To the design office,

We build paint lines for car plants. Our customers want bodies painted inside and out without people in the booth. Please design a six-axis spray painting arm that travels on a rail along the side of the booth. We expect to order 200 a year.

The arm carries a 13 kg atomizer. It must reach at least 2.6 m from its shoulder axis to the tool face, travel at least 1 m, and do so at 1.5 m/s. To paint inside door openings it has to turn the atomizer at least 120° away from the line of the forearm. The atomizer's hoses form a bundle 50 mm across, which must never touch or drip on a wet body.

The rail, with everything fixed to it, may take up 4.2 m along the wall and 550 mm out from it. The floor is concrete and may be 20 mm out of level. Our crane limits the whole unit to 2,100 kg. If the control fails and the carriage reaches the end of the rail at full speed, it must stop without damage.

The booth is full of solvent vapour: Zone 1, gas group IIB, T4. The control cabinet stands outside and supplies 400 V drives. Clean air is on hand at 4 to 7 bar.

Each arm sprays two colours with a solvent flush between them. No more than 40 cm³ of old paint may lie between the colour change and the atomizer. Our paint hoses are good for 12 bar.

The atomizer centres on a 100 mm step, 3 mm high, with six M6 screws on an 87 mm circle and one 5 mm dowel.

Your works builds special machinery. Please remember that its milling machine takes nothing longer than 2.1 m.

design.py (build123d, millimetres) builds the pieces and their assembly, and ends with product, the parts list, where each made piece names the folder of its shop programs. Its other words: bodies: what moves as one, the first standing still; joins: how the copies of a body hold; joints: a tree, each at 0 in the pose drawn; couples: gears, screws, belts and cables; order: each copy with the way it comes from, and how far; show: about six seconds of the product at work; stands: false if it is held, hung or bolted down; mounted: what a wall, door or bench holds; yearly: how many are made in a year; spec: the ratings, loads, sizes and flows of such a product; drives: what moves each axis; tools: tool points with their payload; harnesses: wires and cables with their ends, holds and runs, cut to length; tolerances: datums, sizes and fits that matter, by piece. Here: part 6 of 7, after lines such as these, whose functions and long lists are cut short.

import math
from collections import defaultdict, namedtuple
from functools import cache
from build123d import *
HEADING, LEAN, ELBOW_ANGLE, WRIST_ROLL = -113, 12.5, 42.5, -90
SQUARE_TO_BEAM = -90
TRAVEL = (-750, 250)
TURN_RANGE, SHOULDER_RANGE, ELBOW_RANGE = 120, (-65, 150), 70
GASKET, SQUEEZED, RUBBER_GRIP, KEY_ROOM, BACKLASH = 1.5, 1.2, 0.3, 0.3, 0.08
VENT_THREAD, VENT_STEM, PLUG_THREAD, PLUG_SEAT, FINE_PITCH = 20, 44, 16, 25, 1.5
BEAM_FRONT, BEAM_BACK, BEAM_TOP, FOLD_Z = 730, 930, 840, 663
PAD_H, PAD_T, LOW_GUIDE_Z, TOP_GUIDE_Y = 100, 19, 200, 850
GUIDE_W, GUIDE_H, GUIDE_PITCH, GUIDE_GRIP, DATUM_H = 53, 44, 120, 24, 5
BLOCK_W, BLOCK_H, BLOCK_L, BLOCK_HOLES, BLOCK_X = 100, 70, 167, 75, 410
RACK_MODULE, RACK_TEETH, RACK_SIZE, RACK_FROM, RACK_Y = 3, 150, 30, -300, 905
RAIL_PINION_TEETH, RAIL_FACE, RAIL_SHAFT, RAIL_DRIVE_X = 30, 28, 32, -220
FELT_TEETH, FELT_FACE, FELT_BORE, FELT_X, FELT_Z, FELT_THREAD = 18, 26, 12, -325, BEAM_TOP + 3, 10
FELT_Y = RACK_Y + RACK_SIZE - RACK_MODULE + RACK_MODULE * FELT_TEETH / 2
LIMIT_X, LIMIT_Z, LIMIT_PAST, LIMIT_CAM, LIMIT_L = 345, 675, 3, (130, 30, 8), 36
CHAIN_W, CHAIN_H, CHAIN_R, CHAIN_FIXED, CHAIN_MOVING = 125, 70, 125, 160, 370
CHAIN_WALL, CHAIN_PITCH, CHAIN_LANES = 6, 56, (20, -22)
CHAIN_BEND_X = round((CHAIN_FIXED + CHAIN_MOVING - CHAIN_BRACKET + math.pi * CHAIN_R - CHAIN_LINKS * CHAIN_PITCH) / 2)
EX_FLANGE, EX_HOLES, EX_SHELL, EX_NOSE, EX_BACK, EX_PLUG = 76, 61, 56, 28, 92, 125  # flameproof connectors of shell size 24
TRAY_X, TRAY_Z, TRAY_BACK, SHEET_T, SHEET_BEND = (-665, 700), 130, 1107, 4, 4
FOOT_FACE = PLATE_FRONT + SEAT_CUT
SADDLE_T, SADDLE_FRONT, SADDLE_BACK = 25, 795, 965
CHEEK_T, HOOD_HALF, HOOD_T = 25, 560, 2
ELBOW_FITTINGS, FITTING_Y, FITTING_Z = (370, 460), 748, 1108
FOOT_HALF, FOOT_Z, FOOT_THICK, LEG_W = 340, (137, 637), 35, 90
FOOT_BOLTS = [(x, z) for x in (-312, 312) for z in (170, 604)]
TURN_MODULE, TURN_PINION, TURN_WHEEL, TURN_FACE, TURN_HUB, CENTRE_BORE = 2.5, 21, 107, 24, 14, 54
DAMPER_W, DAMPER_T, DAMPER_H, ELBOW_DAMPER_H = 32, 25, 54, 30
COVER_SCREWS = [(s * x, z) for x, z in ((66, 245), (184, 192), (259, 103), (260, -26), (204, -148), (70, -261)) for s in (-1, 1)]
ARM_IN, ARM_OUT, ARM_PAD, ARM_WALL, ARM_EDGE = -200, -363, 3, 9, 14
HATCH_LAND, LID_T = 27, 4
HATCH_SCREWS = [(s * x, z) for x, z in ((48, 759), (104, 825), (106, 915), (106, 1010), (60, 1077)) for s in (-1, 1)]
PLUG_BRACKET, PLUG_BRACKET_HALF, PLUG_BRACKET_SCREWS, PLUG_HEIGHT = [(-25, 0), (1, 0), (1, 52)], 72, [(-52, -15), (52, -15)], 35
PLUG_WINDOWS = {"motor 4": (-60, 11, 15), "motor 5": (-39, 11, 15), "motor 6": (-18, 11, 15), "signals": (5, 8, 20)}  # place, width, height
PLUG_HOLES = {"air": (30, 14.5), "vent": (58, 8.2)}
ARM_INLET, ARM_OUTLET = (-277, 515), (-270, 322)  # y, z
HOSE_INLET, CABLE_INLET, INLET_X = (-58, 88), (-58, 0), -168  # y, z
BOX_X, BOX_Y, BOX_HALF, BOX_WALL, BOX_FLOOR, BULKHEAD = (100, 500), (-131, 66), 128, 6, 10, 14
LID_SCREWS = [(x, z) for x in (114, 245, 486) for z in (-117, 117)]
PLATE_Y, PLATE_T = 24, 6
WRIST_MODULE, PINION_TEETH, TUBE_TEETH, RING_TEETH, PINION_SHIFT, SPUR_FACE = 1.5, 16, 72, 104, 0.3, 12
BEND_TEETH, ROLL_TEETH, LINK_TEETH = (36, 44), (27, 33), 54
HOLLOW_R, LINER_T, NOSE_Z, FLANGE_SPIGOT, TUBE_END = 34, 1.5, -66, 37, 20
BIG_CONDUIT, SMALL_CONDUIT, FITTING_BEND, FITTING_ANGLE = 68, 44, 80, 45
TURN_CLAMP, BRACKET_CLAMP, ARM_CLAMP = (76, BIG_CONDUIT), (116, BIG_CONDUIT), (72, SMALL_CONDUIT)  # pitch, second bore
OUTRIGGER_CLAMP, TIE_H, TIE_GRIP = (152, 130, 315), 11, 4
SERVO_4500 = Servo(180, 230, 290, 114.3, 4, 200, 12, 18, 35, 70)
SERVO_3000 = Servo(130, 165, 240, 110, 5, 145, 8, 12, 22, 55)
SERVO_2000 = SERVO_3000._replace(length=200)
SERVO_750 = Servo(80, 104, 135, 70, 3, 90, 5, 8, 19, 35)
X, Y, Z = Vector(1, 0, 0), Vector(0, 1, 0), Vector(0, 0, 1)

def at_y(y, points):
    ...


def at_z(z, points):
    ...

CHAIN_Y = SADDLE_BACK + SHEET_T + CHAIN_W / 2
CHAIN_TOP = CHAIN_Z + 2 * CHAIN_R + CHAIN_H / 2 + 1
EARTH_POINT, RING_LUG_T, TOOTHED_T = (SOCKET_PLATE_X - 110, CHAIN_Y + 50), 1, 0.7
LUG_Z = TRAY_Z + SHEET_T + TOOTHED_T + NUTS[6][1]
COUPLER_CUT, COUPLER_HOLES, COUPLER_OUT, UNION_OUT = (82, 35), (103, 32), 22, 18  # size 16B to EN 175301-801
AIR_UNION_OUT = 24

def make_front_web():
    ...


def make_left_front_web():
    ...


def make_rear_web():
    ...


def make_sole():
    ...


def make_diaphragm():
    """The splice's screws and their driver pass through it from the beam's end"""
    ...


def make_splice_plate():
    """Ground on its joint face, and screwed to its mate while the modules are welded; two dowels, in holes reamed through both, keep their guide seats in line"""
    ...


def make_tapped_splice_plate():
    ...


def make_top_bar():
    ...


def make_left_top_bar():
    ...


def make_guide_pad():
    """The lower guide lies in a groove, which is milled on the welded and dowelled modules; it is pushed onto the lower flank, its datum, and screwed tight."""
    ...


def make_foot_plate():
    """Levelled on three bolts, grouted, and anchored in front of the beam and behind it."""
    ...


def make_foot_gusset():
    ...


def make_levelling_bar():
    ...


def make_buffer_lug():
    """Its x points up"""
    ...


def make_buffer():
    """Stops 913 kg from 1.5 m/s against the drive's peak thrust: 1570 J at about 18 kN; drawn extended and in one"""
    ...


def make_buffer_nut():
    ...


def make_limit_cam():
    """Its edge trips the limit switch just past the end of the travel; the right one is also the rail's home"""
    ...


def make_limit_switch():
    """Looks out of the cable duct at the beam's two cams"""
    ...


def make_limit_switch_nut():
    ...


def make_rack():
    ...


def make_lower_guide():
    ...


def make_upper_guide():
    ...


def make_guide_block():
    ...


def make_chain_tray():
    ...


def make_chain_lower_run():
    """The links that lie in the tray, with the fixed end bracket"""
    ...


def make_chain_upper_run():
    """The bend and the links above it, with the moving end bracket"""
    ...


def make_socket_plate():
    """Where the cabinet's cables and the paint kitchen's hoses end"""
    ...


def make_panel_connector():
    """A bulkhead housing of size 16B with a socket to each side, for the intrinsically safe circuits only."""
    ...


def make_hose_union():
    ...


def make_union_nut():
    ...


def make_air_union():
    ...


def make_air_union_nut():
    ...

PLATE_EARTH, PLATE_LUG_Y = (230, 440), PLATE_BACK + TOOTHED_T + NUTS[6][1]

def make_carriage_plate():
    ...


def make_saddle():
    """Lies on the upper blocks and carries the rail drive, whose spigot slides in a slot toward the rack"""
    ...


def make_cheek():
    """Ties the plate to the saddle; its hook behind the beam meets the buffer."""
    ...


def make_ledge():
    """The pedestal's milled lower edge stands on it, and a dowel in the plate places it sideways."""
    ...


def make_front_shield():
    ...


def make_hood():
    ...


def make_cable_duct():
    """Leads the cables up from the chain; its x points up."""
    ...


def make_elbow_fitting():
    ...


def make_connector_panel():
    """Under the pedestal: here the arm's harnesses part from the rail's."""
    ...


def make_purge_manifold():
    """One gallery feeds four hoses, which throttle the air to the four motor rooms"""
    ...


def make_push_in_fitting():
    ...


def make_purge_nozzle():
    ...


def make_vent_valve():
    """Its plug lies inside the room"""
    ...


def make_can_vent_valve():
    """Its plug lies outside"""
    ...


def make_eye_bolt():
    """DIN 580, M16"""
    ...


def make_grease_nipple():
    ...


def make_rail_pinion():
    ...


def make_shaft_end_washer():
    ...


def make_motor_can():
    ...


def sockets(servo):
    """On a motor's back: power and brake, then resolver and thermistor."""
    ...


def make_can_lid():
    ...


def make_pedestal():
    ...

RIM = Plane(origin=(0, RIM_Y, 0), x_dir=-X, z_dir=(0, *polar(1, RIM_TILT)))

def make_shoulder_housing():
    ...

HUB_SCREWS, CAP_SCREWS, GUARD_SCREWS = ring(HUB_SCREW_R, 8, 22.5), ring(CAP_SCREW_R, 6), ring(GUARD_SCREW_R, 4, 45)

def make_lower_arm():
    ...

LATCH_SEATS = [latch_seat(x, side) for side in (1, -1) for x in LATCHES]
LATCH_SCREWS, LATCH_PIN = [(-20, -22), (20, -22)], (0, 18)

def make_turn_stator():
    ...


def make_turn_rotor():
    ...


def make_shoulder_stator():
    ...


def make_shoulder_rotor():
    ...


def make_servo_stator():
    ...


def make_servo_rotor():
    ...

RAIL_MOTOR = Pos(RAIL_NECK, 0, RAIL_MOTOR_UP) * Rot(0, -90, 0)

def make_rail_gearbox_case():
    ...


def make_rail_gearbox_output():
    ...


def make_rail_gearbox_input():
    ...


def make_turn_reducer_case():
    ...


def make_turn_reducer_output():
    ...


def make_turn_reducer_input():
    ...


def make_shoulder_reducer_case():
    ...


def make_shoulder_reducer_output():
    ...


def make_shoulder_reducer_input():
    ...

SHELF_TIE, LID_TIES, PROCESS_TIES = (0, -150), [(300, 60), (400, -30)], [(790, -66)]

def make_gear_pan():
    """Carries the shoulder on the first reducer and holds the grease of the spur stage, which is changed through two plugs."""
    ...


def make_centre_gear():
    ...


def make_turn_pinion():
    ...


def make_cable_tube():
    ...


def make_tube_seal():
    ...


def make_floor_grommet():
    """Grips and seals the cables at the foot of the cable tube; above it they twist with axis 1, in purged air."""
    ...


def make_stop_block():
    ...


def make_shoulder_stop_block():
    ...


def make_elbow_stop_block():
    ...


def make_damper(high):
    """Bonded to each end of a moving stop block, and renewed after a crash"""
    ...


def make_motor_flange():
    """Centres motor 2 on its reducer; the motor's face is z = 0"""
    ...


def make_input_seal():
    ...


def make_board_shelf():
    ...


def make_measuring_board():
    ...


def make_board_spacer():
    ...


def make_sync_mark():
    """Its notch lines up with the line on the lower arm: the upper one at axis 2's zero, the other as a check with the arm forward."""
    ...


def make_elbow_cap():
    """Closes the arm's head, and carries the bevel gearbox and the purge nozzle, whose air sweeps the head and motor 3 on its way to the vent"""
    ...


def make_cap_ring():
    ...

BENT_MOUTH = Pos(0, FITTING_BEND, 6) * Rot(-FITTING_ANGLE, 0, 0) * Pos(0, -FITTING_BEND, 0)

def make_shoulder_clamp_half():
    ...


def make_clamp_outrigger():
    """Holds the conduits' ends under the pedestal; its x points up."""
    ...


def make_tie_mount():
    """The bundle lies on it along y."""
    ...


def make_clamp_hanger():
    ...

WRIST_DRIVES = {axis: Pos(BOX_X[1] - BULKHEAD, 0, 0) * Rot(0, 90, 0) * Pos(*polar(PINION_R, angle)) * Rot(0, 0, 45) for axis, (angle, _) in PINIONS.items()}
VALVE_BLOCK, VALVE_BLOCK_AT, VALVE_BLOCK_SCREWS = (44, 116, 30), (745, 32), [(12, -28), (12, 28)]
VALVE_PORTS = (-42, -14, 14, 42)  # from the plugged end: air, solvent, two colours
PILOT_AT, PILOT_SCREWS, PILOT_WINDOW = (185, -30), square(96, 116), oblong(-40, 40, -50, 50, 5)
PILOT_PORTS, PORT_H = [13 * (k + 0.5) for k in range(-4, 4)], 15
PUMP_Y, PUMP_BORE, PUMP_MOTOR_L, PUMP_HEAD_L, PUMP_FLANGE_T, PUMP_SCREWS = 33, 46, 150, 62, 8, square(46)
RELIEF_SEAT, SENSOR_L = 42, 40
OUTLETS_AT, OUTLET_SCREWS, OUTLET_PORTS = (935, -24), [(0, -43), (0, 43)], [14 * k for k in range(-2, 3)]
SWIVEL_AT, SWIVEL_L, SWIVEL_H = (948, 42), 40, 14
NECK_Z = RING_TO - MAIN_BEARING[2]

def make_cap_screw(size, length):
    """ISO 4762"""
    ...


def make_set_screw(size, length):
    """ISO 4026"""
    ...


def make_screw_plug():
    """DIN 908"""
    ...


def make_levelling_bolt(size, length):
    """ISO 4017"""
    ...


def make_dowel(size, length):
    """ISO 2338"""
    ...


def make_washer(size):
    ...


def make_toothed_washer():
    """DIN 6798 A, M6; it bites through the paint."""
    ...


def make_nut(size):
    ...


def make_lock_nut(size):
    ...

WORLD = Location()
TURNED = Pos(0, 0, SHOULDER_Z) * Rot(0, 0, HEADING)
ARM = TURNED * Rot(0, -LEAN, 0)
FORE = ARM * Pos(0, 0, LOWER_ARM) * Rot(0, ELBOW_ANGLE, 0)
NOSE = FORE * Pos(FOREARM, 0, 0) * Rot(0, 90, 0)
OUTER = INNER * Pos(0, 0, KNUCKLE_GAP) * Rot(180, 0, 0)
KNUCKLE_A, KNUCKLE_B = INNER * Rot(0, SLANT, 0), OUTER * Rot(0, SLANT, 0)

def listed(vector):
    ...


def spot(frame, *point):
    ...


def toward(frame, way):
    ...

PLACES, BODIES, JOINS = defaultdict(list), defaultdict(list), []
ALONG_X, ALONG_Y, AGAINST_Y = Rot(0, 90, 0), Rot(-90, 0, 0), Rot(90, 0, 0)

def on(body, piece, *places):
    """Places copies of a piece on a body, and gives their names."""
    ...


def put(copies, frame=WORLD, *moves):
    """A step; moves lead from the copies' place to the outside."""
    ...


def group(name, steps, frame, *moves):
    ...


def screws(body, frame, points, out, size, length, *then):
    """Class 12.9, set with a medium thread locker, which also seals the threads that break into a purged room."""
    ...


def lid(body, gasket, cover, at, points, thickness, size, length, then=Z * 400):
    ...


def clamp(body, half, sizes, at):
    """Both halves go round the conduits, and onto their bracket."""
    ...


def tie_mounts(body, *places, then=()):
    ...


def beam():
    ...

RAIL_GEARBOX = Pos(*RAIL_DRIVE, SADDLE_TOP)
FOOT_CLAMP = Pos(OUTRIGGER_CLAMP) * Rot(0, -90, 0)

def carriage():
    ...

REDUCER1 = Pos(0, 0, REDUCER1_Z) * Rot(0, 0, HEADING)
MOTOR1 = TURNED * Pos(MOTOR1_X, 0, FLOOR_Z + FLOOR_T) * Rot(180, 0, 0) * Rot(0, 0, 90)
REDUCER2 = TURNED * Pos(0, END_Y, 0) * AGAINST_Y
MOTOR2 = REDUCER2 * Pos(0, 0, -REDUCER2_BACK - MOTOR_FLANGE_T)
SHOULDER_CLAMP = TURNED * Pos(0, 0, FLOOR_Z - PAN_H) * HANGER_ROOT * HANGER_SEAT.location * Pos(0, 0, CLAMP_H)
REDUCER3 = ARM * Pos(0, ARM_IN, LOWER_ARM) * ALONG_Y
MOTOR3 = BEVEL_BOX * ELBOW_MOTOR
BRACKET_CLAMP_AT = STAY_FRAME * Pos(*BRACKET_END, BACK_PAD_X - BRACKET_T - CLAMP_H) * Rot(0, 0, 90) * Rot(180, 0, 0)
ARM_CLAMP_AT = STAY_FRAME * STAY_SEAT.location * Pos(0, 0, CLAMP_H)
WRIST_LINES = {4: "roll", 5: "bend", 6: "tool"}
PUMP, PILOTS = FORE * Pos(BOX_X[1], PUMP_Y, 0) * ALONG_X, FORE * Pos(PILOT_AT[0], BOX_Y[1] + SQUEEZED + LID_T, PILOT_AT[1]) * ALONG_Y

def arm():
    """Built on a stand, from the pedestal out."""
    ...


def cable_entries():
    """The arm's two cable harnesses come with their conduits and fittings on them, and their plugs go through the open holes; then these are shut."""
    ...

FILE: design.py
def covers():
    """After the harnesses."""
    steps = [*lid("shoulder", "Cover gasket", "Shoulder cover", TURNED * RIM.location, COVER_SCREWS, 6, 8, 20),
             *lid("lower arm", "Hub gasket", "Hub cover", ARM * Pos(0, ARM_OUT, 0) * AGAINST_Y, HUB_SCREWS, LID_T, 6, 16),
             *lid("lower arm", "Hatch gasket", "Motor hatch", ARM * Plane(origin=(0, ARM_IN, 0), x_dir=-X, z_dir=Y).location, HATCH_SCREWS, LID_T, 6, 16, X * 450),
             *lid("forearm", "Box gasket", "Box lid", FORE * Pos(0, BOX_Y[1], 0) * ALONG_Y, LID_SCREWS, LID_T, 6, 16),
             put(on("forearm", "Pilot valves", PILOTS), FORE, Y * 60), screws("forearm", PILOTS, at_z(5, PILOT_SCREWS), Z, 4, 10),
             *tie_mounts("forearm", *(FORE * Pos(p) * ALONG_Y * Rot(0, 0, 90) for p in at_y(BOX_Y[1] + SQUEEZED + LID_T, LID_TIES) + at_y(PLATE_Y + PLATE_T, PROCESS_TIES))),
             # the hoses are laid here
             *clamp("carriage", "Shoulder clamp half", TURN_CLAMP, FOOT_CLAMP), *clamp("shoulder", "Shoulder clamp half", TURN_CLAMP, SHOULDER_CLAMP),
             *clamp("lower arm", "Bracket clamp half", BRACKET_CLAMP, BRACKET_CLAMP_AT), *clamp("lower arm", "Arm clamp half", ARM_CLAMP, ARM_CLAMP_AT),
             put(on("forearm", "Process cover", FORE), FORE, Y * 200)]
    for seat in LATCH_SEATS:
        at = FORE * seat.location
        steps += [put(on("forearm", "Cover latch" if seat.z_dir.Z > 0 else "Cover catch", at), at, Z * 40), screws("forearm", at, at_z(3, LATCH_SCREWS), Z, 4, 10)]
    return steps


ORDER = [*beam(), *carriage(), *group("arm", arm(), WORLD, -Y * 300), screws("carriage", WORLD, at_y(FOOT_FACE - FOOT_THICK + 2, FOOT_BOLTS), -Y, 20, 60), *cable_entries(), *covers()]


# ======== Motion

def hinge(name, carrier, moves, frame, way=Z, **more):
    return {"name": name, "type": "hinge", "on": carrier, "moves": moves, "at": listed(frame.position), "axis": toward(frame, way), **more}


def geared(follows, drive, ratio, *between, **more):
    return {"follows": follows, "drive": drive, "ratio": ratio, "between": list(between), **more}


def drive(joint, name, copy, rated, peak, speed, **more):
    return {"joint": joint, "by": [f"{name} stator-{copy}", f"{name} rotor-{copy}"], "rated": rated, "peak": peak, "speed": speed, "brake": True, **more}


TURNED_BY = HEADING - SQUARE_TO_BEAM
JOINTS = [{"name": "rail", "type": "slide", "on": "beam", "moves": "carriage", "at": [0, TOP_GUIDE_Y, BEAM_TOP + GUIDE_H / 2], "axis": [1, 0, 0], "range": list(TRAVEL)},
          hinge("axis 1", "carriage", "shoulder", REDUCER1, range=[-TURN_RANGE - TURNED_BY, TURN_RANGE - TURNED_BY]),
          hinge("axis 2", "shoulder", "lower arm", REDUCER2, -Z, range=[end + LEAN for end in SHOULDER_RANGE]),
          hinge("axis 3", "lower arm", "forearm", REDUCER3, range=[-ELBOW_RANGE - ELBOW_ANGLE, ELBOW_RANGE - ELBOW_ANGLE]),
          # the wrist has no stops: the controller keeps it to these ranges
          hinge("axis 4", "forearm", "inner wrist", NOSE * Pos(0, 0, NECK_Z), range=[-720, 720]),
          hinge("axis 5", "inner wrist", "wedge", KNUCKLE_A, range=[-720, 720]),
          hinge("axis 5 outer", "wedge", "outer wrist", KNUCKLE_B, range=[-720, 720]),
          hinge("axis 6", "outer wrist", "flange", OUTER * Pos(0, 0, NOSE_Z), -Z, range=[-460, 460]),
          hinge("rail pinion", "carriage", "rail pinion", RAIL_GEARBOX), hinge("rail rotor", "carriage", "rail rotor", RAIL_GEARBOX * RAIL_MOTOR),
          hinge("felt pinion", "carriage", "felt pinion", Pos(FELT_X, FELT_Y, FELT_Z + FELT_FACE / 2)),
          hinge("centre gear", "shoulder", "centre gear", REDUCER1), hinge("turn rotor", "shoulder", "turn rotor", MOTOR1, -Z),
          hinge("shoulder rotor", "shoulder", "shoulder rotor", MOTOR2, -Z),
          hinge("elbow input", "lower arm", "elbow input", REDUCER3), hinge("elbow rotor", "lower arm", "elbow rotor", MOTOR3),
          hinge("bend tube", "inner wrist", "bend tube", NOSE * Pos(0, 0, NECK_Z)), hinge("tool tube", "inner wrist", "tool tube", NOSE * Pos(0, 0, NECK_Z)),
          hinge("inner idler", "inner wrist", "inner idler", KNUCKLE_A), hinge("outer idler", "outer wrist", "outer idler", KNUCKLE_B),
          *(hinge(f"{line} {part}", "forearm", f"{line} {part}", FORE * WRIST_DRIVES[axis]) for axis, line in WRIST_LINES.items() for part in ("shaft", "rotor"))]

COUPLES = [geared("rail pinion", "rail", -360 / (math.pi * RACK_MODULE * RAIL_PINION_TEETH), "Rail pinion-1", "Rack-1"),
           geared("felt pinion", "rail", -360 / (math.pi * RACK_MODULE * FELT_TEETH), "Felt pinion-1", "Rack-1"),
           geared("rail rotor", "rail pinion", 10, "Rail gearbox input-1", "Rail gearbox output-1", unit=True),
           geared("centre gear", "axis 1", 33.86, "Turn reducer input-1", "Turn reducer output-1", unit=True),
           geared("turn rotor", "centre gear", -TURN_WHEEL / TURN_PINION, "Turn pinion-1", "Centre gear-1"),
           geared("shoulder rotor", "axis 2", 185, "Shoulder reducer input-1", "Shoulder reducer output-1", unit=True),
           geared("elbow input", "axis 3", 156, "Elbow reducer input-1", "Elbow reducer output-1", unit=True),
           geared("elbow rotor", "elbow input", 1, "Bevel gearbox input-1", "Bevel gearbox output-1", unit=True),
           geared("roll shaft", "axis 4", RING_TEETH / PINION_TEETH, "Roll pinion-1", "Ring gear-1"),
           geared("roll rotor", "roll shaft", 7, "Roll gearhead input-1", "Roll gearhead output-1", unit=True),
           geared("axis 5 outer", "axis 5", 1, "Link gear-2", "Link gear-1"),
           geared("bend tube", "axis 5", BEND_TEETH[1] / BEND_TEETH[0], "Bend tube-1", "Wedge gear-1"),
           # rolling axis 4 also turns this shaft and the tool shaft, and bending axis 5 the tool shaft; each is listed with its own axis only
           geared("bend shaft", "bend tube", -TUBE_TEETH / PINION_TEETH, "Bend pinion-1", "Bend tube-1"),
           geared("bend rotor", "bend shaft", 10, "Gearhead input-1", "Gearhead output-1", unit=True),
           geared("outer idler", "axis 6", -ROLL_TEETH[0] / ROLL_TEETH[1], "Idler gear-2", "Flange gear-1"),
           geared("inner idler", "outer idler", -1, "Idler gear-1", "Idler gear-2"),
           geared("tool tube", "inner idler", ROLL_TEETH[1] / ROLL_TEETH[0], "Tool tube-1", "Idler gear-1"),
           geared("tool shaft", "tool tube", -TUBE_TEETH / PINION_TEETH, "Tool pinion-1", "Tool tube-1"),
           geared("tool rotor", "tool shaft", 10, "Gearhead input-2", "Gearhead output-2", unit=True)]

# Rated: the motor's torque times the ratio at 80 to 90% efficiency. Peak: the drive unit's current limit, set to what reducer or wrist gears bear.
DRIVES = [drive("rail", "Servo", 1, 1900, 5400, 1500), drive("axis 1", "Turn", 1, 1930, 4900, 100), drive("axis 2", "Shoulder", 1, 4100, 10000, 100),
          drive("axis 3", "Servo", 2, 1180, 3400, 100), drive("axis 4", "Wrist", 1, 90, 150, 465),
          drive("axis 5", "Wrist", 2, 105, 150, 350, **{"with": "axis 4"}), drive("axis 6", "Wrist", 3, 85, 110, 535, **{"with": "axis 4"})]


# All rails come from the controller's cabinet, whose stop chain and purge unit cut the drives, to the three connectors on the beam.
# Outside the purged rooms, all that isn't intrinsically safe is parted in flameproof connectors only.
#   400 V three-phase from the cabinet's drive units: rail 4.5 A, axis 1 7 A, axis 2 10 A, axis 3 4.5 A, axes 4 to 6 1.8 A each; one cable a motor
#   24 V brakes from the drive units' brake outputs: 1.2 A each at most; two cores of each motor's cable
#   24 V logic, 0.2 A a board, with RS-485: the shoulder's board reads resolvers and thermistors 1 to 3, the forearm's 4 to 6
#   The rail motor's resolver and thermistor go straight to its drive unit
#   48 V process: dosing pump 2.6 A; 24 V process: valve terminal 0.45 A; each with its own CAN line from the paint controller. Both lie in the purged motor box
#     The paint pressure sensor hangs on the Ex ia input of the pump's drive
#   8.2 V Ex ia from barriers, in blue cables and connectors of their own: each of the four rooms' vents has a flow switch, which times the pre-purge,
#     and a pressure switch, which drops all other rails under 1.5 mbar; the rail's limit switch goes to the stop chain
#   Earth: through the connectors' leading earth contacts (PE, terminals PE1 to PE8) to each motor and the casting that it sits in, and to studs on the beam
#     and on the carriage plate, whose bare seat bonds the pedestal. The fuses are in the cabinet.

MOTOR_CORES = [("U", "black"), ("V", "brown"), ("PE", "green-yellow"), ("BRAKE+", "red"), ("BRAKE-", "blue"), ("W", "grey")]
RESOLVER_CORES = [("EXC+", "red"), ("SIN+", "green"), ("COS+", "grey"), ("PTC+", "white"), ("EXC-", "blue"), ("SIN-", "yellow"), ("COS-", "pink"), ("PTC-", "brown")]
BUS_CORES = [("+24V", "brown"), ("GND", "blue"), ("BUS_A", "white"), ("BUS_B", "black")]
PUMP_CORES = [("PUMP+", "brown"), ("PUMP-", "blue"), ("CAN_H", "white"), ("CAN_L", "black")]
PILOT_CORES = [("VALVE+", "brown"), ("VALVE_CAN_H", "white"), ("VALVE-", "blue"), ("VALVE_CAN_L", "black")]
VENT_CORES = [("PRESSURE+", "brown"), ("PRESSURE-", "white"), ("FLOW+", "blue"), ("FLOW-", "black")]
SENSOR_CORES = [("BRIDGE+", "brown"), ("PAINT+", "white"), ("BRIDGE-", "blue"), ("PAINT-", "black")]
EARTH_WIRE, SAFE_CABLE = "4 mm2 flex 600 V green-yellow", "4x0.14 blue screened robot cable"
MOTOR_LEADS = {1: (1.5, 7), 2: (2.5, 10), 3: (1.5, 4.5), 4: (0.75, 1.8), 5: (0.75, 1.8), 6: (0.75, 1.8), 7: (1.5, 4.5)}  # mm2, amps; 7 is the rail
LAST_TIE, ARM_BOLTED = "Tie mount-15", "Cap screw M20x60-1"


def socket(copy, plug, point, out=Z, **more):
    """An end on a copy, in that copy's own coordinates."""
    frame = place_of(copy)
    return {"on": copy, "by": plug, "at": spot(frame, *point), "out": toward(frame, out), "row": toward(frame, Y if out.X else X), **more}


def place_of(copy):
    piece, number = copy.rsplit("-", 1)
    return PLACES[piece][int(number) - 1]


def coupler(number, side):
    return socket(f"Panel connector-{number}", "heavy-duty", (0, 0, side * COUPLER_OUT), Z * side, amps=16, fitted_in_place=side < 0, keyed="coding pins")


def flameproof(number, panel):
    """The potted back of a socket."""
    return socket(f"Flameproof socket-{number}", "heavy-duty", (0, 0, -EX_BACK), -Z, on=panel, drawn=f"Flameproof socket-{number}", amps=16, fitted_in_place=True, keyed="keyways of the shell")


def flameproof_plug(number):
    return socket(f"Flameproof socket-{number + 2}", "heavy-duty", (0, 0, EX_PLUG), drawn=f"Flameproof plug-{number}", amps=16, keyed="keyways of the shell")


def hub_plugs(side):
    """The pairs on the bracket in the lower arm's hub: the base's halves (-1) snap into it, and the forearm's (1) are plugged to them."""
    kinds = {"signals": "Micro-Fit 2x6", "vent": "M8 4"}
    ends = {f"hub {name}": socket("Plug bracket-1", kinds.get(name, "Mini-Fit 2x3"), (x, 0, PLUG_HEIGHT), Y * side, row=toward(ARM, Y), keyed="polarising keys")
            for name, (x, *_) in {**PLUG_WINDOWS, "vent": PLUG_HOLES["vent"]}.items()}
    if side > 0:
        ends = {name: {**end, "mates": f"Arm cables.{name}"} for name, end in ends.items()}
    return {**ends, "hub air": union(10, side)}


def union(number, side):
    return socket(f"Hose union-{number}", "fitting", (0, 0, side * UNION_OUT), Z * side)


def air_union(number, side):
    return socket(f"Air union-{number}", "fitting", (0, 0, side * AIR_UNION_OUT), Z * side)


def vent_socket(number, frame):
    return socket(f"Vent valve-{number}", "M8 4", (0, 0, -VENT_STEM - 6), -Z, exit=toward(frame, Z), row=toward(frame, X))


def push_in(number):
    return socket(f"Push in fitting-{number}", "fitting", (0, 0, UNION_OUT))


def tool_outlet(way):
    return socket("Tool outlets-1", "fitting", (-15, OUTLET_PORTS[way], PORT_H), -X)


def motor_socket(axis, resolver=False):
    copy, servo = {1: ("Turn stator-1", SERVO_3000), 2: ("Shoulder stator-1", SERVO_4500), 3: ("Servo stator-2", SERVO_2000),
                   7: ("Servo stator-1", SERVO_2000)}.get(axis, (f"Wrist stator-{axis - 3}", SERVO_750))
    plug = (("Mini-Fit 2x3", "Micro-Fit 2x4") if servo == SERVO_750 else ("M23 6", "M23 12"))[resolver]
    return socket(copy, plug, (*sockets(servo)[resolver], -servo.length), -Z, keyed="axis number on a sleeve, and lead length")


def board_socket(number, reference):
    return {"board": f"Measuring board-{number}", "ref": reference, "keyed": "axis number on a sleeve"}


def passing(frame, point, along, **more):
    return {"at": spot(frame, *point), "along": toward(frame, Vector(along).normalized()), **more}


def held(copy, point, along):
    return passing(place_of(copy), point, along, by=copy, after=copy)


def tied(number, bundle):
    return passing(PLACES["Tie mount"][number - 1], (0, 12, TIE_H + bundle / 2), Y, tie=f"Tie mount-{number}")


def bundled(*via, cover="ties"):
    return {"via": list(via), "cover": cover}


def led(frame, *points):
    return [spot(frame, *p) for p in points]


def clamped(side):
    """One bore of each twin clamp."""
    return {name: held(copy, (side * pitch / 2, 0, 0), Y) for name, copy, pitch in (
        ("foot", "Shoulder clamp half-2", TURN_CLAMP[0]), ("shoulder", "Shoulder clamp half-4", TURN_CLAMP[0]),
        ("bracket", "Bracket clamp half-2", -BRACKET_CLAMP[0]), ("stay", "Arm clamp half-2", ARM_CLAMP[0]))}


def through_elbow(x):
    return [[x, SADDLE_BACK, FITTING_Z], [x, 850, FITTING_Z], [x, 779, 1077], [x, FITTING_Y, 990], [x + 10, 705, 800]]


def conduit(size, *via):
    return {"via": list(via), "cover": f"conduit {round(size * 0.75)}"}


def cable(mm2, start, end, cores, amps, pins=(0, 0), suffix=""):
    """pins: how many contacts come before its first one, at each end."""
    return {"kind": f"{len(cores)}x{mm2} screened robot cable", "from": start, "to": end,
            "cores": [[f"{net}{suffix}", str(pins[0] + k), str(pins[1] + k), colour, load] for k, ((net, colour), load) in enumerate(zip(cores, [*amps, *[0.05] * 8]), 1)]}


def motor_amps(axis):
    amps = MOTOR_LEADS[axis][1]
    return [amps, amps, 0, 1.2, 1.2, amps]


def motor_cable(axis, start, end, through=False):
    """In a connector it takes five contacts and a terminal of the earth contact."""
    first = 5 * (axis - 1)
    wiring = cable(MOTOR_LEADS[axis][0], start, end, MOTOR_CORES, motor_amps(axis), suffix=axis)
    for core, contact in zip(wiring["cores"], (first + 1, first + 2, f"PE{axis}", first + 4, first + 5, first + 3)):
        core[1:3] = str(contact), str(contact) if through else core[2]
    return wiring


def vent_cable(room, start, end, through=False):
    return {**cable(0.14, start, end, VENT_CORES, [0.01] * 4, (4 * (room - 1), 4 * (room - 1) * through), room), "kind": SAFE_CABLE}


def resolver_cable(axis, start, end):
    wiring = cable(0.14, start, end, RESOLVER_CORES, [])
    for core, net in zip(wiring["cores"], ("EXC", f"SIN{(axis - 1) % 3 + 1}", f"COS{(axis - 1) % 3 + 1}", f"PTC{(axis - 1) % 3 + 1}", "GND", "VREF", "VREF", "GND")):
        core[0] = net
    return wiring


def signal_cable(k, start, end, pins):
    """0 and 1 are the boards' buses, 2 is the pump's cable and 3 the valve terminal's."""
    mm2, cores, amps = ((0.34, BUS_CORES, 0.2), (0.34, BUS_CORES, 0.2), (0.75, PUMP_CORES, 2.6), (0.34, PILOT_CORES, 0.45))[k]
    return cable(mm2, start, end, cores, [amps] * 2, pins)


def hose(start, end, material="PU", d=6):
    return {"kind": f"{material} hose {d}x{d - 2}", "d": d, "from": start, "to": end}

def in_chain(y, lift):
    """The holds at the chain's two ends, and the run between them."""
    low, high = TRAY_Z + SHEET_T + 14 + lift, CHAIN_TOP - lift
    holds = {"foot": passing(WORLD, (CHAIN_FIXED + 20, y, low), -X, tie="Chain lower run-1"), "head": passing(WORLD, (CHAIN_MOVING + 15, y, high), -X, tie="Chain upper run-1")}
    length = round(CHAIN_FIXED + CHAIN_MOVING + 35 - 2 * CHAIN_BEND_X + math.pi * (high - low) / 2)
    return holds, {"via": ["foot", length, [CHAIN_BEND_X, y, low], [CHAIN_BEND_X - (high - low) / 2, y, (low + high) / 2], [CHAIN_BEND_X, y, high], "head"], "chain": True}


# The conduits: cut length, then the way that they are dressed
CABLES_ROUND_BASE = [1480, *led(WORLD, (90, -100, 355), (-10, -380, 375), (-20, -560, 440), (20, -640, 540), (100, -580, 665), (185, -340, 745))]
CABLES_TO_BRACKET = [1160, *led(TURNED, (-180, 320, -240), (-250, 440, -55), (-280, 470, 135), (-295, 390, 250))]
CABLES_INTO_ARM = [740, *led(ARM, (-240, 30, 350), (-290, -170, 375), (-285, -285, 445))]
CABLES_UP_ARM = [830, *led(ARM, (-255, -215, 415), (-255, -150, 530), (-245, -150, 715), (-265, -215, 915))]
CABLES_OVER_ELBOW = [890, *led(ARM, (-370, -250, 1240), (-430, -200, 1370), (-330, -90, 1440))]
HOSES_ROUND_BASE = [1620, *led(WORLD, (135, -260, 255), (60, -520, 270), (70, -680, 365), (115, -700, 510), (180, -500, 625))]
HOSES_TO_BRACKET = [1200, *led(TURNED, (-130, 390, -300), (-225, 515, -100), (-230, 520, 150), (-320, 430, 315))]
HOSES_UP_ARM = [1060, *led(ARM, (-235, 40, 485), (-275, -200, 545), (-270, -340, 675), (-245, -335, 890))]
HOSES_OVER_ELBOW = [1180, *led(ARM, (-380, -365, 1240), (-455, -335, 1420), (-420, -190, 1560), (-300, -75, 1530))]
HUB_TAILS = [(330, 115, 15), (300, 105, 30), (265, 92, 45), (230, 78, 60), (145, 62, 95), (190, 68, 75)]  # to each pair in the hub: cut length, x and z of its bow


def rail_cables():
    holds, chain = in_chain(CHAIN_Y + CHAIN_LANES[0], 19)
    x = ELBOW_FITTINGS[0]
    return {"name": "Rail cables", "after": "@connector panel",
            "ends": {"power in": flameproof(1, "Socket plate-1"), "signal in": flameproof(2, "Socket plate-1"), "safe in": coupler(1, -1),
                     "power": flameproof(3, "Connector panel-1"), "signal": flameproof(4, "Connector panel-1"), "safe": coupler(2, -1), "motor": motor_socket(7), "resolver": motor_socket(7, True),
                     "vent": socket("Can vent valve-1", "M8 4", (0, 0, 32), exit=[1, 0, 0], row=[0, 0, 1]), "purge": push_in(5), "can": push_in(6),
                     "limit": socket("Limit switch-1", "M12 4", (0, 0, LIMIT_L), exit=[0, 0, 1], row=[1, 0, 0]),
                     "plate earth": {"on": "Earth stud M6x25-1", "by": "ring M6", "at": listed(*at_y(PLATE_LUG_Y, [PLATE_EARTH])), "out": [0, 0, -1], "row": [0, 1, 0]},
                     "earth": {"on": "Earth stud M6x20-1", "by": "ring M6", "at": [*EARTH_POINT, LUG_Z], "out": [-1, 0, 0], "row": [0, 0, 1]}},
            "holds": {**holds, "in": passing(WORLD, (290, CHAIN_Y + 15, 185), (-3, 0, -1)), "duct": tied(7, 36), "tee": passing(WORLD, (355, 1058, 915), (1, 0, 3)),
                      "gland 1": held("Can grommet-1", (0, 0, 7), Z), "gland 2": held("Can grommet-2", (0, 0, 7), Z),
                      "plate": tied(1, 34), "window": tied(3, 34)},
            "runs": [bundled("power in", 245, "in"), bundled("signal in", 255, "in"), ["earth", 215, "in"], bundled("safe in", 290, "in"), ["in", 114, "foot"], chain,
                     bundled("head", 505, [485, 1055, 540], [410, 1055, 680], "duct"), ["duct", 87, "tee"],
                     ["tee", 330, [375, 1035, 1005], [305, 1003, 1070], "gland 1"], ["tee", 260, [345, 1030, 985], [290, 1000, 1012], "gland 2"], ["gland 1", 30, "motor"], ["gland 2", 30, "resolver"],
                     bundled("tee", 1020, [x, 1065, 1020], *through_elbow(x), "plate"), bundled("plate", 270, [378, 672, 395], "window"),
                     bundled("window", 205, [180, 660, 352], "power"), bundled("window", 305, [120, 668, 352], "signal"), bundled("window", 440, [0, 672, 352], "safe"),
                     ["window", 135, "plate earth"], ["duct", 260, "limit"], ["tee", 560, [345, 1095, 1010], [290, 1130, 1040], "vent"],
                     ["window", 500, [30, 675, 322], [-62, 600, 290], "purge"], ["tee", 270, [365, 1045, 1000], [305, 1025, 1042], "can"]],
            "wires": [["PE", "power in.PE", "earth.1", EARTH_WIRE], ["PE", "power in.PE8", "power.PE8", EARTH_WIRE], ["PE", "power.PE", "plate earth.1", EARTH_WIRE]],
            "cables": [*(motor_cable(axis, "power in", "power", True) for axis in range(1, 7)), *(signal_cable(k, "signal in", "signal", (4 * k, 4 * k)) for k in range(4)),
                       *(vent_cable(room, "safe in", "safe", True) for room in (1, 2, 3)), vent_cable(4, "safe in", "vent"),
                       {**cable(0.34, "safe in", "limit", [("LIMIT+", "brown"), ("LIMIT-", "blue")], [0.01] * 2, (16, 0)), "kind": "2x0.34 blue screened robot cable"},
                       motor_cable(7, "power in", "motor"), {**cable(0.25, "signal in", "resolver", RESOLVER_CORES, [], (16, 0), 7), "d": 9}, hose("purge", "can")]}


def rail_hoses():
    """Two colours, solvent, dump return, purge air, and the large hose for the process air."""
    holds, chain = in_chain(CHAIN_Y + CHAIN_LANES[1], 11)
    x = ELBOW_FITTINGS[1]
    return {"name": "Rail hoses", "after": "Elbow fitting-1",
            "ends": {**{f"in {k}": union(k, -1) for k in range(1, 6)}, **{f"out {k}": union(5 + k, -1) for k in range(1, 5)}, "out 5": push_in(4),
                     "air in": air_union(1, -1), "air out": air_union(2, -1)},
            "holds": {**holds, "in": passing(WORLD, (440, CHAIN_Y - 22, 160), -X), "duct": tied(8, 22), "plate": tied(2, 22), "window": tied(4, 22)},
            "runs": [*([f"in {k}", length, "in"] for k, length in enumerate((160, 160, 165, 170, 160), 1)), bundled("in", 270, "foot"), chain, bundled("head", 265, [470, 1005, 500], "duct"),
                     bundled("duct", 1280, [x + 10, 1045, 1000], *through_elbow(x), "plate"), bundled("plate", 395, [425, 665, 340], "window"),
                     *(["window", length, [180, 655, 275], f"out {k}"] for k, length in enumerate((270, 270, 265, 265), 1)), ["window", 480, [40, 660, 275], [-70, 590, 278], "out 5"],
                     ["air in", 142, "in"], ["window", 295, [145, 648, 275], "air out"]],
            "cables": [*(hose(f"in {k}", f"out {k}", "PTFE" if k < 5 else "PU") for k in range(1, 6)), hose("air in", "air out", "PA", 12)]}


def arm_cables():
    """From the carriage to the shoulder's room and the lower arm's."""
    hub, clamps = hub_plugs(-1), clamped(1)
    return {"name": "Arm cables", "after": ARM_BOLTED,
            "ends": {"power": flameproof_plug(1), "signal": flameproof_plug(2), "safe": coupler(2, 1), **{f"purge {k}": push_in(k) for k in (1, 2, 3)},
                     **{f"motor {axis}": motor_socket(axis) for axis in (1, 2, 3)}, "resolver 3": motor_socket(3, True), "channel 3": board_socket(1, "J4"), "board 1": board_socket(1, "J1"),
                     "vent 1": vent_socket(1, TURNED), "vent 2": vent_socket(2, ARM), "air 1": socket("Purge nozzle-1", "fitting", (0, 0, UNION_OUT)),
                     "air 2": socket("Purge union-1", "fitting", (-SWIVEL_L / 2, 0, SWIVEL_H), -X), **hub},
            "holds": {"split": passing(WORLD, (135, 265, 353), -Y), "floor": held("Floor grommet-1", (0, 0, 10), Z), "shelf": tied(9, 25),
                      **{name: clamps[name] for name in ("foot", "shoulder", "bracket")}, "inlet": held("Large fitting-1", (0, 0, 35), Z), "inlet seal": held("Inlet grommet-1", (0, 0, 7), Z),
                      "arm": passing(ARM, (-70, *ARM_INLET), X), "down": passing(ARM, (55, -313, 180), (1, 0, -3))},
            "runs": [["power", 101, "split"], ["signal", 145, "split"], ["safe", 280, "split"], *([f"purge {k}", 355 - 25 * k, "split"] for k in (1, 2, 3)), bundled("split", 140, "foot", cover="braid"),
                     bundled("split", 470, [75, 140, 385], [10, 25, 490], "floor", cover="braid"),
                     ["floor", 790, *led(TURNED, (10, 0, -260), (105, 10, -110), (135, 10, 10), (100, -35, 120)), "shelf"],
                     ["shelf", 225, *led(TURNED, (-120, -40, 140)), "motor 1"], ["shelf", 665, *led(TURNED, (-100, 20, 140), (-50, 280, 90), (25, 350, 40)), "motor 2"],
                     *(["shelf", length, *led(TURNED, (-65, -35, 165), (0, 10, 180), (150, 15, 110)), end] for end, length in (("board 1", 475), ("channel 3", 520), ("air 1", 575))),
                     ["shelf", 505, *led(TURNED, (-150, -90, 110), (-195, -115, -40)), "vent 1"],
                     conduit(BIG_CONDUIT, "foot", *CABLES_ROUND_BASE, "shoulder"), conduit(BIG_CONDUIT, "shoulder", *CABLES_TO_BRACKET, "bracket"),
                     conduit(BIG_CONDUIT, "bracket", *CABLES_INTO_ARM, "inlet"), ["inlet", 42, "inlet seal"], ["inlet seal", 78, "arm"],
                     ["arm", 425, *led(ARM, (25, -281, 620)), "motor 3"], ["arm", 405, *led(ARM, (-10, -281, 620)), "resolver 3"], ["arm", 395, *led(ARM, (65, -300, 620)), "air 2"],
                     ["arm", 325, *led(ARM, (50, -290, 470)), "vent 2"], bundled("arm", 395, *led(ARM, (20, -280, 430), (30, -300, 290)), "down"),
                     *(["down", length, *led(ARM, (x, -318, z)), end] for end, (length, x, z) in zip(hub, HUB_TAILS))],
            "cables": [*(motor_cable(axis, "power", f"{'hub ' * (axis > 3)}motor {axis}") for axis in range(1, 7)),
                       signal_cable(0, "signal", "board 1", (0, 0)), *(signal_cable(k, "signal", "hub signals", (4 * k, 4 * k - 4)) for k in (1, 2, 3)),
                       *(vent_cable(room, "safe", end) for room, end in enumerate(("vent 1", "vent 2", "hub vent"), 1)), resolver_cable(3, "channel 3", "resolver 3"),
                       *(hose(f"purge {k}", end) for k, end in enumerate(("air 1", "air 2", "hub air"), 1))]}


def forearm_cables():
    """From the lower arm's hub over the elbow. It stays on the forearm when that is taken off; each of its plugs passes the holes of the split grommets."""
    hub = hub_plugs(1)
    return {"name": "Forearm cables", "after": ARM_BOLTED,
            "ends": {**hub, **{f"motor {axis}": motor_socket(axis) for axis in WRIST_LINES}, "board 2": board_socket(2, "J1"),
                     "pump": socket("Dosing pump-1", "M12 4", (0, 0, -PUMP_MOTOR_L), -Z), "pilots": socket("Pilot valves-1", "Micro-Fit 2x2", (0, -20, -38), -Z),
                     "vent 3": socket("Can vent valve-2", "M8 4", (0, 0, 32), exit=toward(FORE, -Z), row=toward(FORE, Y)), "air 3": socket("Purge nozzle-3", "fitting", (0, 0, UNION_OUT))},
            "holds": {"up": passing(ARM, (-55, -313, 180), (1, 0, 3)), "outlet seal": held("Outlet grommet-1", (0, 0, 7), Z), "outlet": held("Small fitting-1", (0, 0, 35), Z),
                      "stay": clamped(1)["stay"], "elbow": held("Small bent fitting-1", spot(BENT_MOUTH, 0, 0, 20), toward(BENT_MOUTH, Z)),
                      "back": passing(FORE, (-20, -42, 0), (6, 1, 0)), "grommet": held("Box grommet-1", (0, 0, 7), Z), "rib 1": tied(11, 5), "rib 2": tied(12, 5)},
            "runs": [*([end, length, *led(ARM, (-x, -318, z)), "up"] for end, (length, x, z) in zip(hub, HUB_TAILS)),
                     bundled("up", 230, *led(ARM, (-50, -290, 280)), "outlet seal"), ["outlet seal", 42, "outlet"],
                     conduit(SMALL_CONDUIT, "outlet", *CABLES_UP_ARM, "stay"), conduit(SMALL_CONDUIT, "stay", *CABLES_OVER_ELBOW, "elbow"),
                     bundled("elbow", 245, *led(FORE, (INLET_X - 5, *CABLE_INLET), (-110, -57, 0)), "back"), bundled("back", 130, "grommet"),
                     ["grommet", 170, "motor 4"], ["grommet", 180, "motor 5"], ["grommet", 195, "motor 6"], ["grommet", 135, "board 2"], ["grommet", 180, "air 3"],
                     ["grommet", 225, "pump"], ["grommet", 135, "pilots"],
                     ["back", 285, *led(FORE, (45, -32, -70), (95, -36, -145)), "rib 1"], ["rib 1", 205, "rib 2"], ["rib 2", 275, *led(FORE, (500, -45, -158)), "vent 3"]],
            "cables": [*(cable(MOTOR_LEADS[axis][0], f"hub motor {axis}", f"motor {axis}", MOTOR_CORES, motor_amps(axis), suffix=axis) for axis in WRIST_LINES),
                       *(signal_cable(k, "hub signals", end, (4 * k - 4, 0)) for k, end in enumerate(("board 2", "pump", "pilots"), 1)),
                       {**cable(0.14, "hub vent", "vent 3", VENT_CORES, [0.01] * 4, suffix=3), "kind": SAFE_CABLE}, hose("hub air", "air 3")]}


def paint_hoses():
    return {"name": "Paint hoses", "after": LAST_TIE,
            "ends": {**{f"in {k}": union(5 + k, 1) for k in range(1, 5)}, "out 1": push_in(8), "out 2": push_in(7), "out 3": socket("Check fitting-2", "fitting", (0, 0, UNION_OUT)),
                     "out 4": tool_outlet(0), "flush in": socket("Pilot valves-1", "fitting", (10, -52, PORT_H), -Y), "flush out": socket("Check fitting-1", "fitting", (0, 0, UNION_OUT)),
                     "air in": air_union(2, 1), "air out": socket("Pilot valves-1", "fitting", (-35, -30, PORT_H), -X)},
            "holds": {**clamped(-1), "gather": passing(WORLD, (130, 380, 272), -Y),
                      "elbow": held("Large bent fitting-1", spot(BENT_MOUTH, 0, 0, 20), toward(BENT_MOUTH, Z)), "fork": passing(FORE, (-80, -50, 85), (3, 1, 0)),
                      "lid": tied(13, 17), "fan": passing(FORE, (560, 85, 50), X)},
            "runs": [*([f"in {k}", 103, "gather"] for k in range(1, 5)), ["air in", 94, "gather"], conduit(BIG_CONDUIT, "gather", 252, "foot"),
                     conduit(BIG_CONDUIT, "foot", *HOSES_ROUND_BASE, "shoulder"), conduit(BIG_CONDUIT, "shoulder", *HOSES_TO_BRACKET, "bracket"),
                     conduit(BIG_CONDUIT, "bracket", *HOSES_UP_ARM, "stay"),
                     conduit(BIG_CONDUIT, "stay", *HOSES_OVER_ELBOW, "elbow"),
                     ["elbow", 185, *led(FORE, (INLET_X - 5, *HOSE_INLET)), "fork"], bundled("fork", 440, *led(FORE, (90, 92, 65)), "lid"), ["fork", 315, *led(FORE, (60, 78, 10)), "air out"],
                     bundled("lid", 285, "fan"), ["fan", 175, "out 1"], ["fan", 165, "out 2"], ["fan", 160, "out 3"], ["flush in", 115, "lid"], ["fan", 160, "flush out"],
                     ["fan", 390, *led(FORE, (740, 104, 15), (850, 80, 4)), "out 4"]],
            "cables": [*(hose(f"in {k}", f"out {k}", "PTFE") for k in range(1, 5)), hose("air in", "air out", "PA", 12), hose("flush in", "flush out")]}


def air_tubes():
    """From the valve terminal: pilots of the colour changer's four valves, trigger and dump pilots, atomizing and shaping air."""
    valves = [(k, VALVE_BLOCK_AT[1] - y) for k, y in enumerate(VALVE_PORTS, 1)]
    return {"name": "Air tubes", "after": LAST_TIE,
            "ends": {**{f"in {k}": socket("Pilot valves-1", "fitting", (35, y, PORT_H), X) for k, y in enumerate(PILOT_PORTS, 1)},
                     **{f"out {k}": socket(f"Colour valve-{k}", "fitting", (0, 0, 40)) for k, _ in valves}, **{f"out {4 + k}": tool_outlet(k) for k in range(1, 5)}},
            "holds": {"lid": tied(14, 18), "fork": passing(FORE, (620, 85, -45), X), "plate": tied(15, 15)},
            "runs": [*([f"in {k}", length, "lid"] for k, length in enumerate((180, 180, 175, 175, 175, 175, 180, 180), 1)), bundled("lid", 240, "fork"), bundled("fork", 170, "plate"),
                     *(["fork", length, *led(FORE, (825, 88, z), (850, 65, z)), f"out {k}"] for (k, z), length in zip(valves, (345, 330, 320, 312))),
                     *(["plate", 155, f"out {k}"] for k in range(5, 9))],
            "cables": [hose(f"in {k}", f"out {k}", d=4 if k < 7 else 8) for k in range(1, 9)]}


def lead(name, after, start, end, wiring, *way):
    return {"name": name, "after": after, "ends": {"a": start, "b": end}, "runs": [["a", *way, "b"]], "cables": [wiring]}


def grease_lines():
    """From the nipples on the cheeks to the guide blocks' end caps."""
    def line(k, block, side, way, *run):
        cap = socket(block, "fitting", (side * (BLOCK_L / 2 - 6), way * (BLOCK_W / 2 - 1), 45), Y * way, after="Rack-1")
        return lead(f"Grease line {k}", "Grease nipple-4", socket(f"Grease nipple-{k}", "fitting", (0, 0, -CHEEK_T), -Z), cap, hose("a", "b", d=4), *run)

    return [line(1, "Upper block-2", 1, -1, 205), {**line(2, "Lower block-2", 1, 1, 290, "tie", 230), "holds": {"tie": tied(5, 4)}},
            line(3, "Upper block-1", -1, -1, 205), {**line(4, "Lower block-1", -1, 1, 290, "tie", 230), "holds": {"tie": tied(6, 4)}}]


def resolver_lead(axis, *way):
    board_number, channel = divmod(axis - 1, 3)
    return lead(f"Resolver {axis}", ARM_BOLTED, board_socket(board_number + 1, f"J{channel + 2}"), motor_socket(axis, True), resolver_cable(axis, "a", "b"), *way)


HARNESSES = [rail_cables(), rail_hoses(), arm_cables(), forearm_cables(), paint_hoses(), air_tubes(),
             {**lead("Head purge tube", "Purge union-1", socket("Purge union-1", "fitting", (SWIVEL_L / 2, 0, SWIVEL_H), X), socket("Purge nozzle-2", "fitting", (0, 0, UNION_OUT)), hose("a", "b"),
                     165, "tie", 460, *led(ARM, (82, -325, 1170), (80, -300, 1320), (35, -280, 1372))), "holds": {"tie": tied(10, 6)}},
             resolver_lead(1, 495, *led(TURNED, (135, 20, 70), (60, 50, 135), (-100, 40, 135))),
             resolver_lead(2, 625, *led(TURNED, (165, 60, 15), (125, 280, 45), (30, 345, 35))),
             resolver_lead(4, 160, *led(FORE, (175, -60, 25))), resolver_lead(5, 210, *led(FORE, (150, -55, 25), (190, -30, 70))), resolver_lead(6, 180, *led(FORE, (165, -45, -50))),
             lead("Pump feed", LAST_TIE, push_in(9), push_in(10), hose("a", "b", "PTFE"), 190, *led(FORE, (715, 42, -80))),
             lead("Pump delivery", LAST_TIE, push_in(11), socket("Paint swivel-1", "fitting", (-SWIVEL_L / 2, 0, SWIVEL_H), -X), hose("a", "b", "PTFE"), 340, *led(FORE, (735, 72, 30), (850, 62, 32))),
             lead("Pressure sensor lead", "Cap screw M4x40-1", socket("Dosing pump-1", "M8 4", (0, 18, 16), Y, exit=toward(FORE, Z), row=toward(FORE, X)),
                  socket("Pressure sensor-1", "M8 4", (0, 0, SENSOR_L), exit=toward(FORE, -X), row=toward(FORE, Y)), {**cable(0.14, "a", "b", SENSOR_CORES, [0.01] * 4), "kind": SAFE_CABLE}, 115),
             *grease_lines()]

if __name__ == "__main__":
    assembly = Compound(children=[
        *[at * make_sole() for at in PLACES["Sole"]],  # Sole
        PLACES["Splice plate"][0] * make_splice_plate(),  # Splice plate-1
        *[at * make_diaphragm() for at in PLACES["Diaphragm"]],  # Diaphragm
        *[at * make_rear_web() for at in PLACES["Rear web"]],  # Rear web
        PLACES["Top bar"][0] * make_top_bar(),  # Top bar-1
        PLACES["Front web"][0] * make_front_web(),  # Front web-1
        *[at * make_guide_pad() for at in PLACES["Guide pad"]],  # Guide pad
        *[at * make_foot_plate() for at in PLACES["Foot plate"]],  # Foot plate
        *[at * make_foot_gusset() for at in PLACES["Foot gusset"]],  # Foot gusset
        *[at * make_buffer_lug() for at in PLACES["Buffer lug"]],  # Buffer lug
        *[at * make_limit_cam() for at in PLACES["Limit cam"]],  # Limit cam
        PLACES["Chain tray"][0] * make_chain_tray(),  # Chain tray-1
        PLACES["Tapped splice plate"][0] * make_tapped_splice_plate(),  # Tapped splice plate-1
        PLACES["Left top bar"][0] * make_left_top_bar(),  # Left top bar-1
        PLACES["Left front web"][0] * make_left_front_web(),  # Left front web-1
        *[at * make_dowel(20, 40) for at in PLACES["Dowel 20x40"]],  # Dowel 20x40
        *[at * make_cap_screw(16, 40) for at in PLACES["Cap screw M16x40"]],  # Cap screw M16x40
        *[at * make_levelling_bar() for at in PLACES["Levelling bar"]],  # Levelling bar
        *[at * make_nut(16) for at in PLACES["Nut M16"]],  # Nut M16
        *[at * make_levelling_bolt(16, 80) for at in PLACES["Levelling bolt M16x80"]],  # Levelling bolt M16x80
        PLACES["Lower guide"][0] * make_lower_guide(),  # Lower guide-1
        *[at * make_cap_screw(14, 40) for at in PLACES["Cap screw M14x40"]],  # Cap screw M14x40
        *[at * make_guide_block() for at in PLACES["Lower block"]],  # Lower block
        PLACES["Upper guide"][0] * make_upper_guide(),  # Upper guide-1
        *[at * make_guide_block() for at in PLACES["Upper block"]],  # Upper block
        PLACES["Rack"][0] * make_rack(),  # Rack-1
        *[at * make_cap_screw(8, 35) for at in PLACES["Cap screw M8x35"]],  # Cap screw M8x35
        *[at * make_buffer() for at in PLACES["Buffer"]],  # Buffer
        *[at * make_buffer_nut() for at in PLACES["Buffer nut"]],  # Buffer nut
        PLACES["Socket plate"][0] * make_socket_plate(),  # Socket plate-1
        *[at * make_cap_screw(6, 16) for at in PLACES["Cap screw M6x16"]],  # Cap screw M6x16
        *[at * make_lock_nut(6) for at in PLACES["Lock nut M6"]],  # Lock nut M6
        PLACES["Earth stud M6x20"][0] * make_cap_screw(6, 20),  # Earth stud M6x20-1
        *[at * make_toothed_washer() for at in PLACES["Toothed washer"]],  # Toothed washer
        *[at * make_nut(6) for at in PLACES["Nut M6"]],  # Nut M6
        *[at * make_panel_connector() for at in PLACES["Panel connector"]],  # Panel connector
        *[at * make_cap_screw(4, 10) for at in PLACES["Cap screw M4x10"]],  # Cap screw M4x10
        *[at * make_hose_union() for at in PLACES["Hose union"]],  # Hose union
        *[at * make_union_nut() for at in PLACES["Union nut"]],  # Union nut
        *[at * make_air_union() for at in PLACES["Air union"]],  # Air union
        *[at * make_air_union_nut() for at in PLACES["Air union nut"]],  # Air union nut
        PLACES["Carriage plate"][0] * make_carriage_plate(),  # Carriage plate-1
        PLACES["Saddle"][0] * make_saddle(),  # Saddle-1
        *[at * make_cheek() for at in PLACES["Cheek"]],  # Cheek
        *[at * make_tie_mount() for at in PLACES["Tie mount"]],  # Tie mount
        *[at * make_cap_screw(4, 8) for at in PLACES["Cap screw M4x8"]],  # Cap screw M4x8
        PLACES["Earth stud M6x25"][0] * make_set_screw(6, 25),  # Earth stud M6x25-1
        *[at * make_dowel(10, 24) for at in PLACES["Dowel 10x24"]],  # Dowel 10x24
        *[at * make_cap_screw(12, 40) for at in PLACES["Cap screw M12x40"]],  # Cap screw M12x40
        *[at * make_cap_screw(12, 30) for at in PLACES["Cap screw M12x30"]],  # Cap screw M12x30
        PLACES["Ledge"][0] * make_ledge(),  # Ledge-1
        *[at * make_front_shield() for at in PLACES["Front shield"]],  # Front shield
        *[at * make_cap_screw(8, 12) for at in PLACES["Cap screw M8x12"]],  # Cap screw M8x12
        *[at * make_eye_bolt() for at in PLACES["Eye bolt"]],  # Eye bolt
        *[at * make_grease_nipple() for at in PLACES["Grease nipple"]],  # Grease nipple
        PLACES["Rail gearbox case"][0] * make_rail_gearbox_case(),  # Rail gearbox case-1
        PLACES["Rail gearbox output"][0] * make_rail_gearbox_output(),  # Rail gearbox output-1
        PLACES["Rail gearbox input"][0] * make_rail_gearbox_input(),  # Rail gearbox input-1
        *[at * make_servo_stator() for at in PLACES["Servo stator"]],  # Servo stator
        *[at * make_servo_rotor() for at in PLACES["Servo rotor"]],  # Servo rotor
        *[at * make_cap_screw(8, 25) for at in PLACES["Cap screw M8x25"]],  # Cap screw M8x25
        PLACES["Rail pinion"][0] * make_rail_pinion(),  # Rail pinion-1
        *[at * make_shaft_end_washer() for at in PLACES["Shaft end washer"]],  # Shaft end washer
        *[at * make_cap_screw(8, 20) for at in PLACES["Cap screw M8x20"]],  # Cap screw M8x20
        PLACES["Motor can"][0] * make_motor_can(),  # Motor can-1
        *[at * make_cap_screw(5, 30) for at in PLACES["Cap screw M5x30"]],  # Cap screw M5x30
        *[at * make_cap_screw(10, 35) for at in PLACES["Cap screw M10x35"]],  # Cap screw M10x35
        PLACES["Chain lower run"][0] * make_chain_lower_run(),  # Chain lower run-1
        PLACES["Chain upper run"][0] * make_chain_upper_run(),  # Chain upper run-1
        PLACES["Cable duct"][0] * make_cable_duct(),  # Cable duct-1
        PLACES["Limit switch"][0] * make_limit_switch(),  # Limit switch-1
        PLACES["Limit switch nut"][0] * make_limit_switch_nut(),  # Limit switch nut-1
        PLACES["Can lid"][0] * make_can_lid(),  # Can lid-1
        *[at * make_cap_screw(5, 16) for at in PLACES["Cap screw M5x16"]],  # Cap screw M5x16
        *[at * make_cap_screw(6, 20) for at in PLACES["Cap screw M6x20"]],  # Cap screw M6x20
        *[at * make_cap_screw(8, 16) for at in PLACES["Cap screw M8x16"]],  # Cap screw M8x16
        PLACES["Hood"][0] * make_hood(),  # Hood-1
        *[at * make_cap_screw(6, 12) for at in PLACES["Cap screw M6x12"]],  # Cap screw M6x12
        *[at * make_elbow_fitting() for at in PLACES["Elbow fitting"]],  # Elbow fitting
        *[at * make_cap_screw(5, 20) for at in PLACES["Cap screw M5x20"]],  # Cap screw M5x20
        *[at * make_lock_nut(5) for at in PLACES["Lock nut M5"]],  # Lock nut M5
        *[at * make_can_vent_valve() for at in PLACES["Can vent valve"]],  # Can vent valve
        PLACES["Connector panel"][0] * make_connector_panel(),  # Connector panel-1
        PLACES["Purge manifold"][0] * make_purge_manifold(),  # Purge manifold-1
        *[at * make_cap_screw(4, 30) for at in PLACES["Cap screw M4x30"]],  # Cap screw M4x30
        *[at * make_set_screw(8, 8) for at in PLACES["Set screw M8x8"]],  # Set screw M8x8
        *[at * make_push_in_fitting() for at in PLACES["Push in fitting"]],  # Push in fitting
        PLACES["Clamp outrigger"][0] * make_clamp_outrigger(),  # Clamp outrigger-1
        *[at * make_shoulder_clamp_half() for at in PLACES["Shoulder clamp half"]],  # Shoulder clamp half
        *[at * make_washer(8) for at in PLACES["Clamp washer"]],  # Clamp washer
        *[at * make_cap_screw(8, 80) for at in PLACES["Cap screw M8x80"]],  # Cap screw M8x80
        PLACES["Pedestal"][0] * make_pedestal(),  # Pedestal-1
        PLACES["Cable tube"][0] * make_cable_tube(),  # Cable tube-1
        PLACES["Floor grommet"][0] * make_floor_grommet(),  # Floor grommet-1
        *[at * make_stop_block() for at in PLACES["Stop block"]],  # Stop block
        *[at * make_cap_screw(16, 70) for at in PLACES["Cap screw M16x70"]],  # Cap screw M16x70
        PLACES["Turn reducer case"][0] * make_turn_reducer_case(),  # Turn reducer case-1
        PLACES["Turn reducer output"][0] * make_turn_reducer_output(),  # Turn reducer output-1
        PLACES["Turn reducer input"][0] * make_turn_reducer_input(),  # Turn reducer input-1
        PLACES["Gear pan"][0] * make_gear_pan(),  # Gear pan-1
        *[at * make_washer(12) for at in PLACES["Washer M12"]],  # Washer M12
        *[at * make_cap_screw(12, 50) for at in PLACES["Cap screw M12x50"]],  # Cap screw M12x50
        PLACES["Centre gear"][0] * make_centre_gear(),  # Centre gear-1
        *[at * make_cap_screw(6, 35) for at in PLACES["Cap screw M6x35"]],  # Cap screw M6x35
        PLACES["Shoulder housing"][0] * make_shoulder_housing(),  # Shoulder housing-1
        PLACES["Tube seal"][0] * make_tube_seal(),  # Tube seal-1
        *[at * make_cap_screw(12, 80) for at in PLACES["Cap screw M12x80"]],  # Cap screw M12x80
        *[at * make_cap_screw(12, 70) for at in PLACES["Cap screw M12x70"]],  # Cap screw M12x70
        *[at * make_damper(DAMPER_H) for at in PLACES["Damper"]],  # Damper
        PLACES["Clamp hanger"][0] * make_clamp_hanger(),  # Clamp hanger-1
        PLACES["Turn stator"][0] * make_turn_stator(),  # Turn stator-1
        PLACES["Turn rotor"][0] * make_turn_rotor(),  # Turn rotor-1
        PLACES["Turn pinion"][0] * make_turn_pinion(),  # Turn pinion-1
        *[at * make_cap_screw(8, 30) for at in PLACES["Cap screw M8x30"]],  # Cap screw M8x30
        *[at * make_screw_plug() for at in PLACES["Screw plug"]],  # Screw plug
        PLACES["Motor flange"][0] * make_motor_flange(),  # Motor flange-1
        PLACES["Input seal"][0] * make_input_seal(),  # Input seal-1
        PLACES["Shoulder reducer case"][0] * make_shoulder_reducer_case(),  # Shoulder reducer case-1
        PLACES["Shoulder reducer output"][0] * make_shoulder_reducer_output(),  # Shoulder reducer output-1
        PLACES["Shoulder reducer input"][0] * make_shoulder_reducer_input(),  # Shoulder reducer input-1
        *[at * make_cap_screw(10, 45) for at in PLACES["Cap screw M10x45"]],  # Cap screw M10x45
        PLACES["Shoulder stator"][0] * make_shoulder_stator(),  # Shoulder stator-1
        PLACES["Shoulder rotor"][0] * make_shoulder_rotor(),  # Shoulder rotor-1
        *[at * make_vent_valve() for at in PLACES["Vent valve"]],  # Vent valve
        *[at * make_shoulder_stop_block() for at in PLACES["Shoulder stop block"]],  # Shoulder stop block
        PLACES["Board shelf"][0] * make_board_shelf(),  # Board shelf-1
        *[at * make_board_spacer() for at in PLACES["Board spacer"]],  # Board spacer
        *[at * make_measuring_board() for at in PLACES["Measuring board"]],  # Measuring board
        *[at * make_cap_screw(3, 6) for at in PLACES["Cap screw M3x6"]],  # Cap screw M3x6
        *[at * make_purge_nozzle() for at in PLACES["Purge nozzle"]],  # Purge nozzle
        *[at * make_sync_mark() for at in PLACES["Sync mark"]],  # Sync mark
        *[at * make_cap_screw(12, 55) for at in PLACES["Cap screw M12x55"]],  # Cap screw M12x55
        PLACES["Lower arm"][0] * make_lower_arm(),  # Lower arm-1
        *[at * make_elbow_stop_block() for at in PLACES["Elbow stop block"]],  # Elbow stop block
        PLACES["Elbow cap"][0] * make_elbow_cap(),  # Elbow cap-1
        PLACES["Cap ring"][0] * make_cap_ring(),  # Cap ring-1
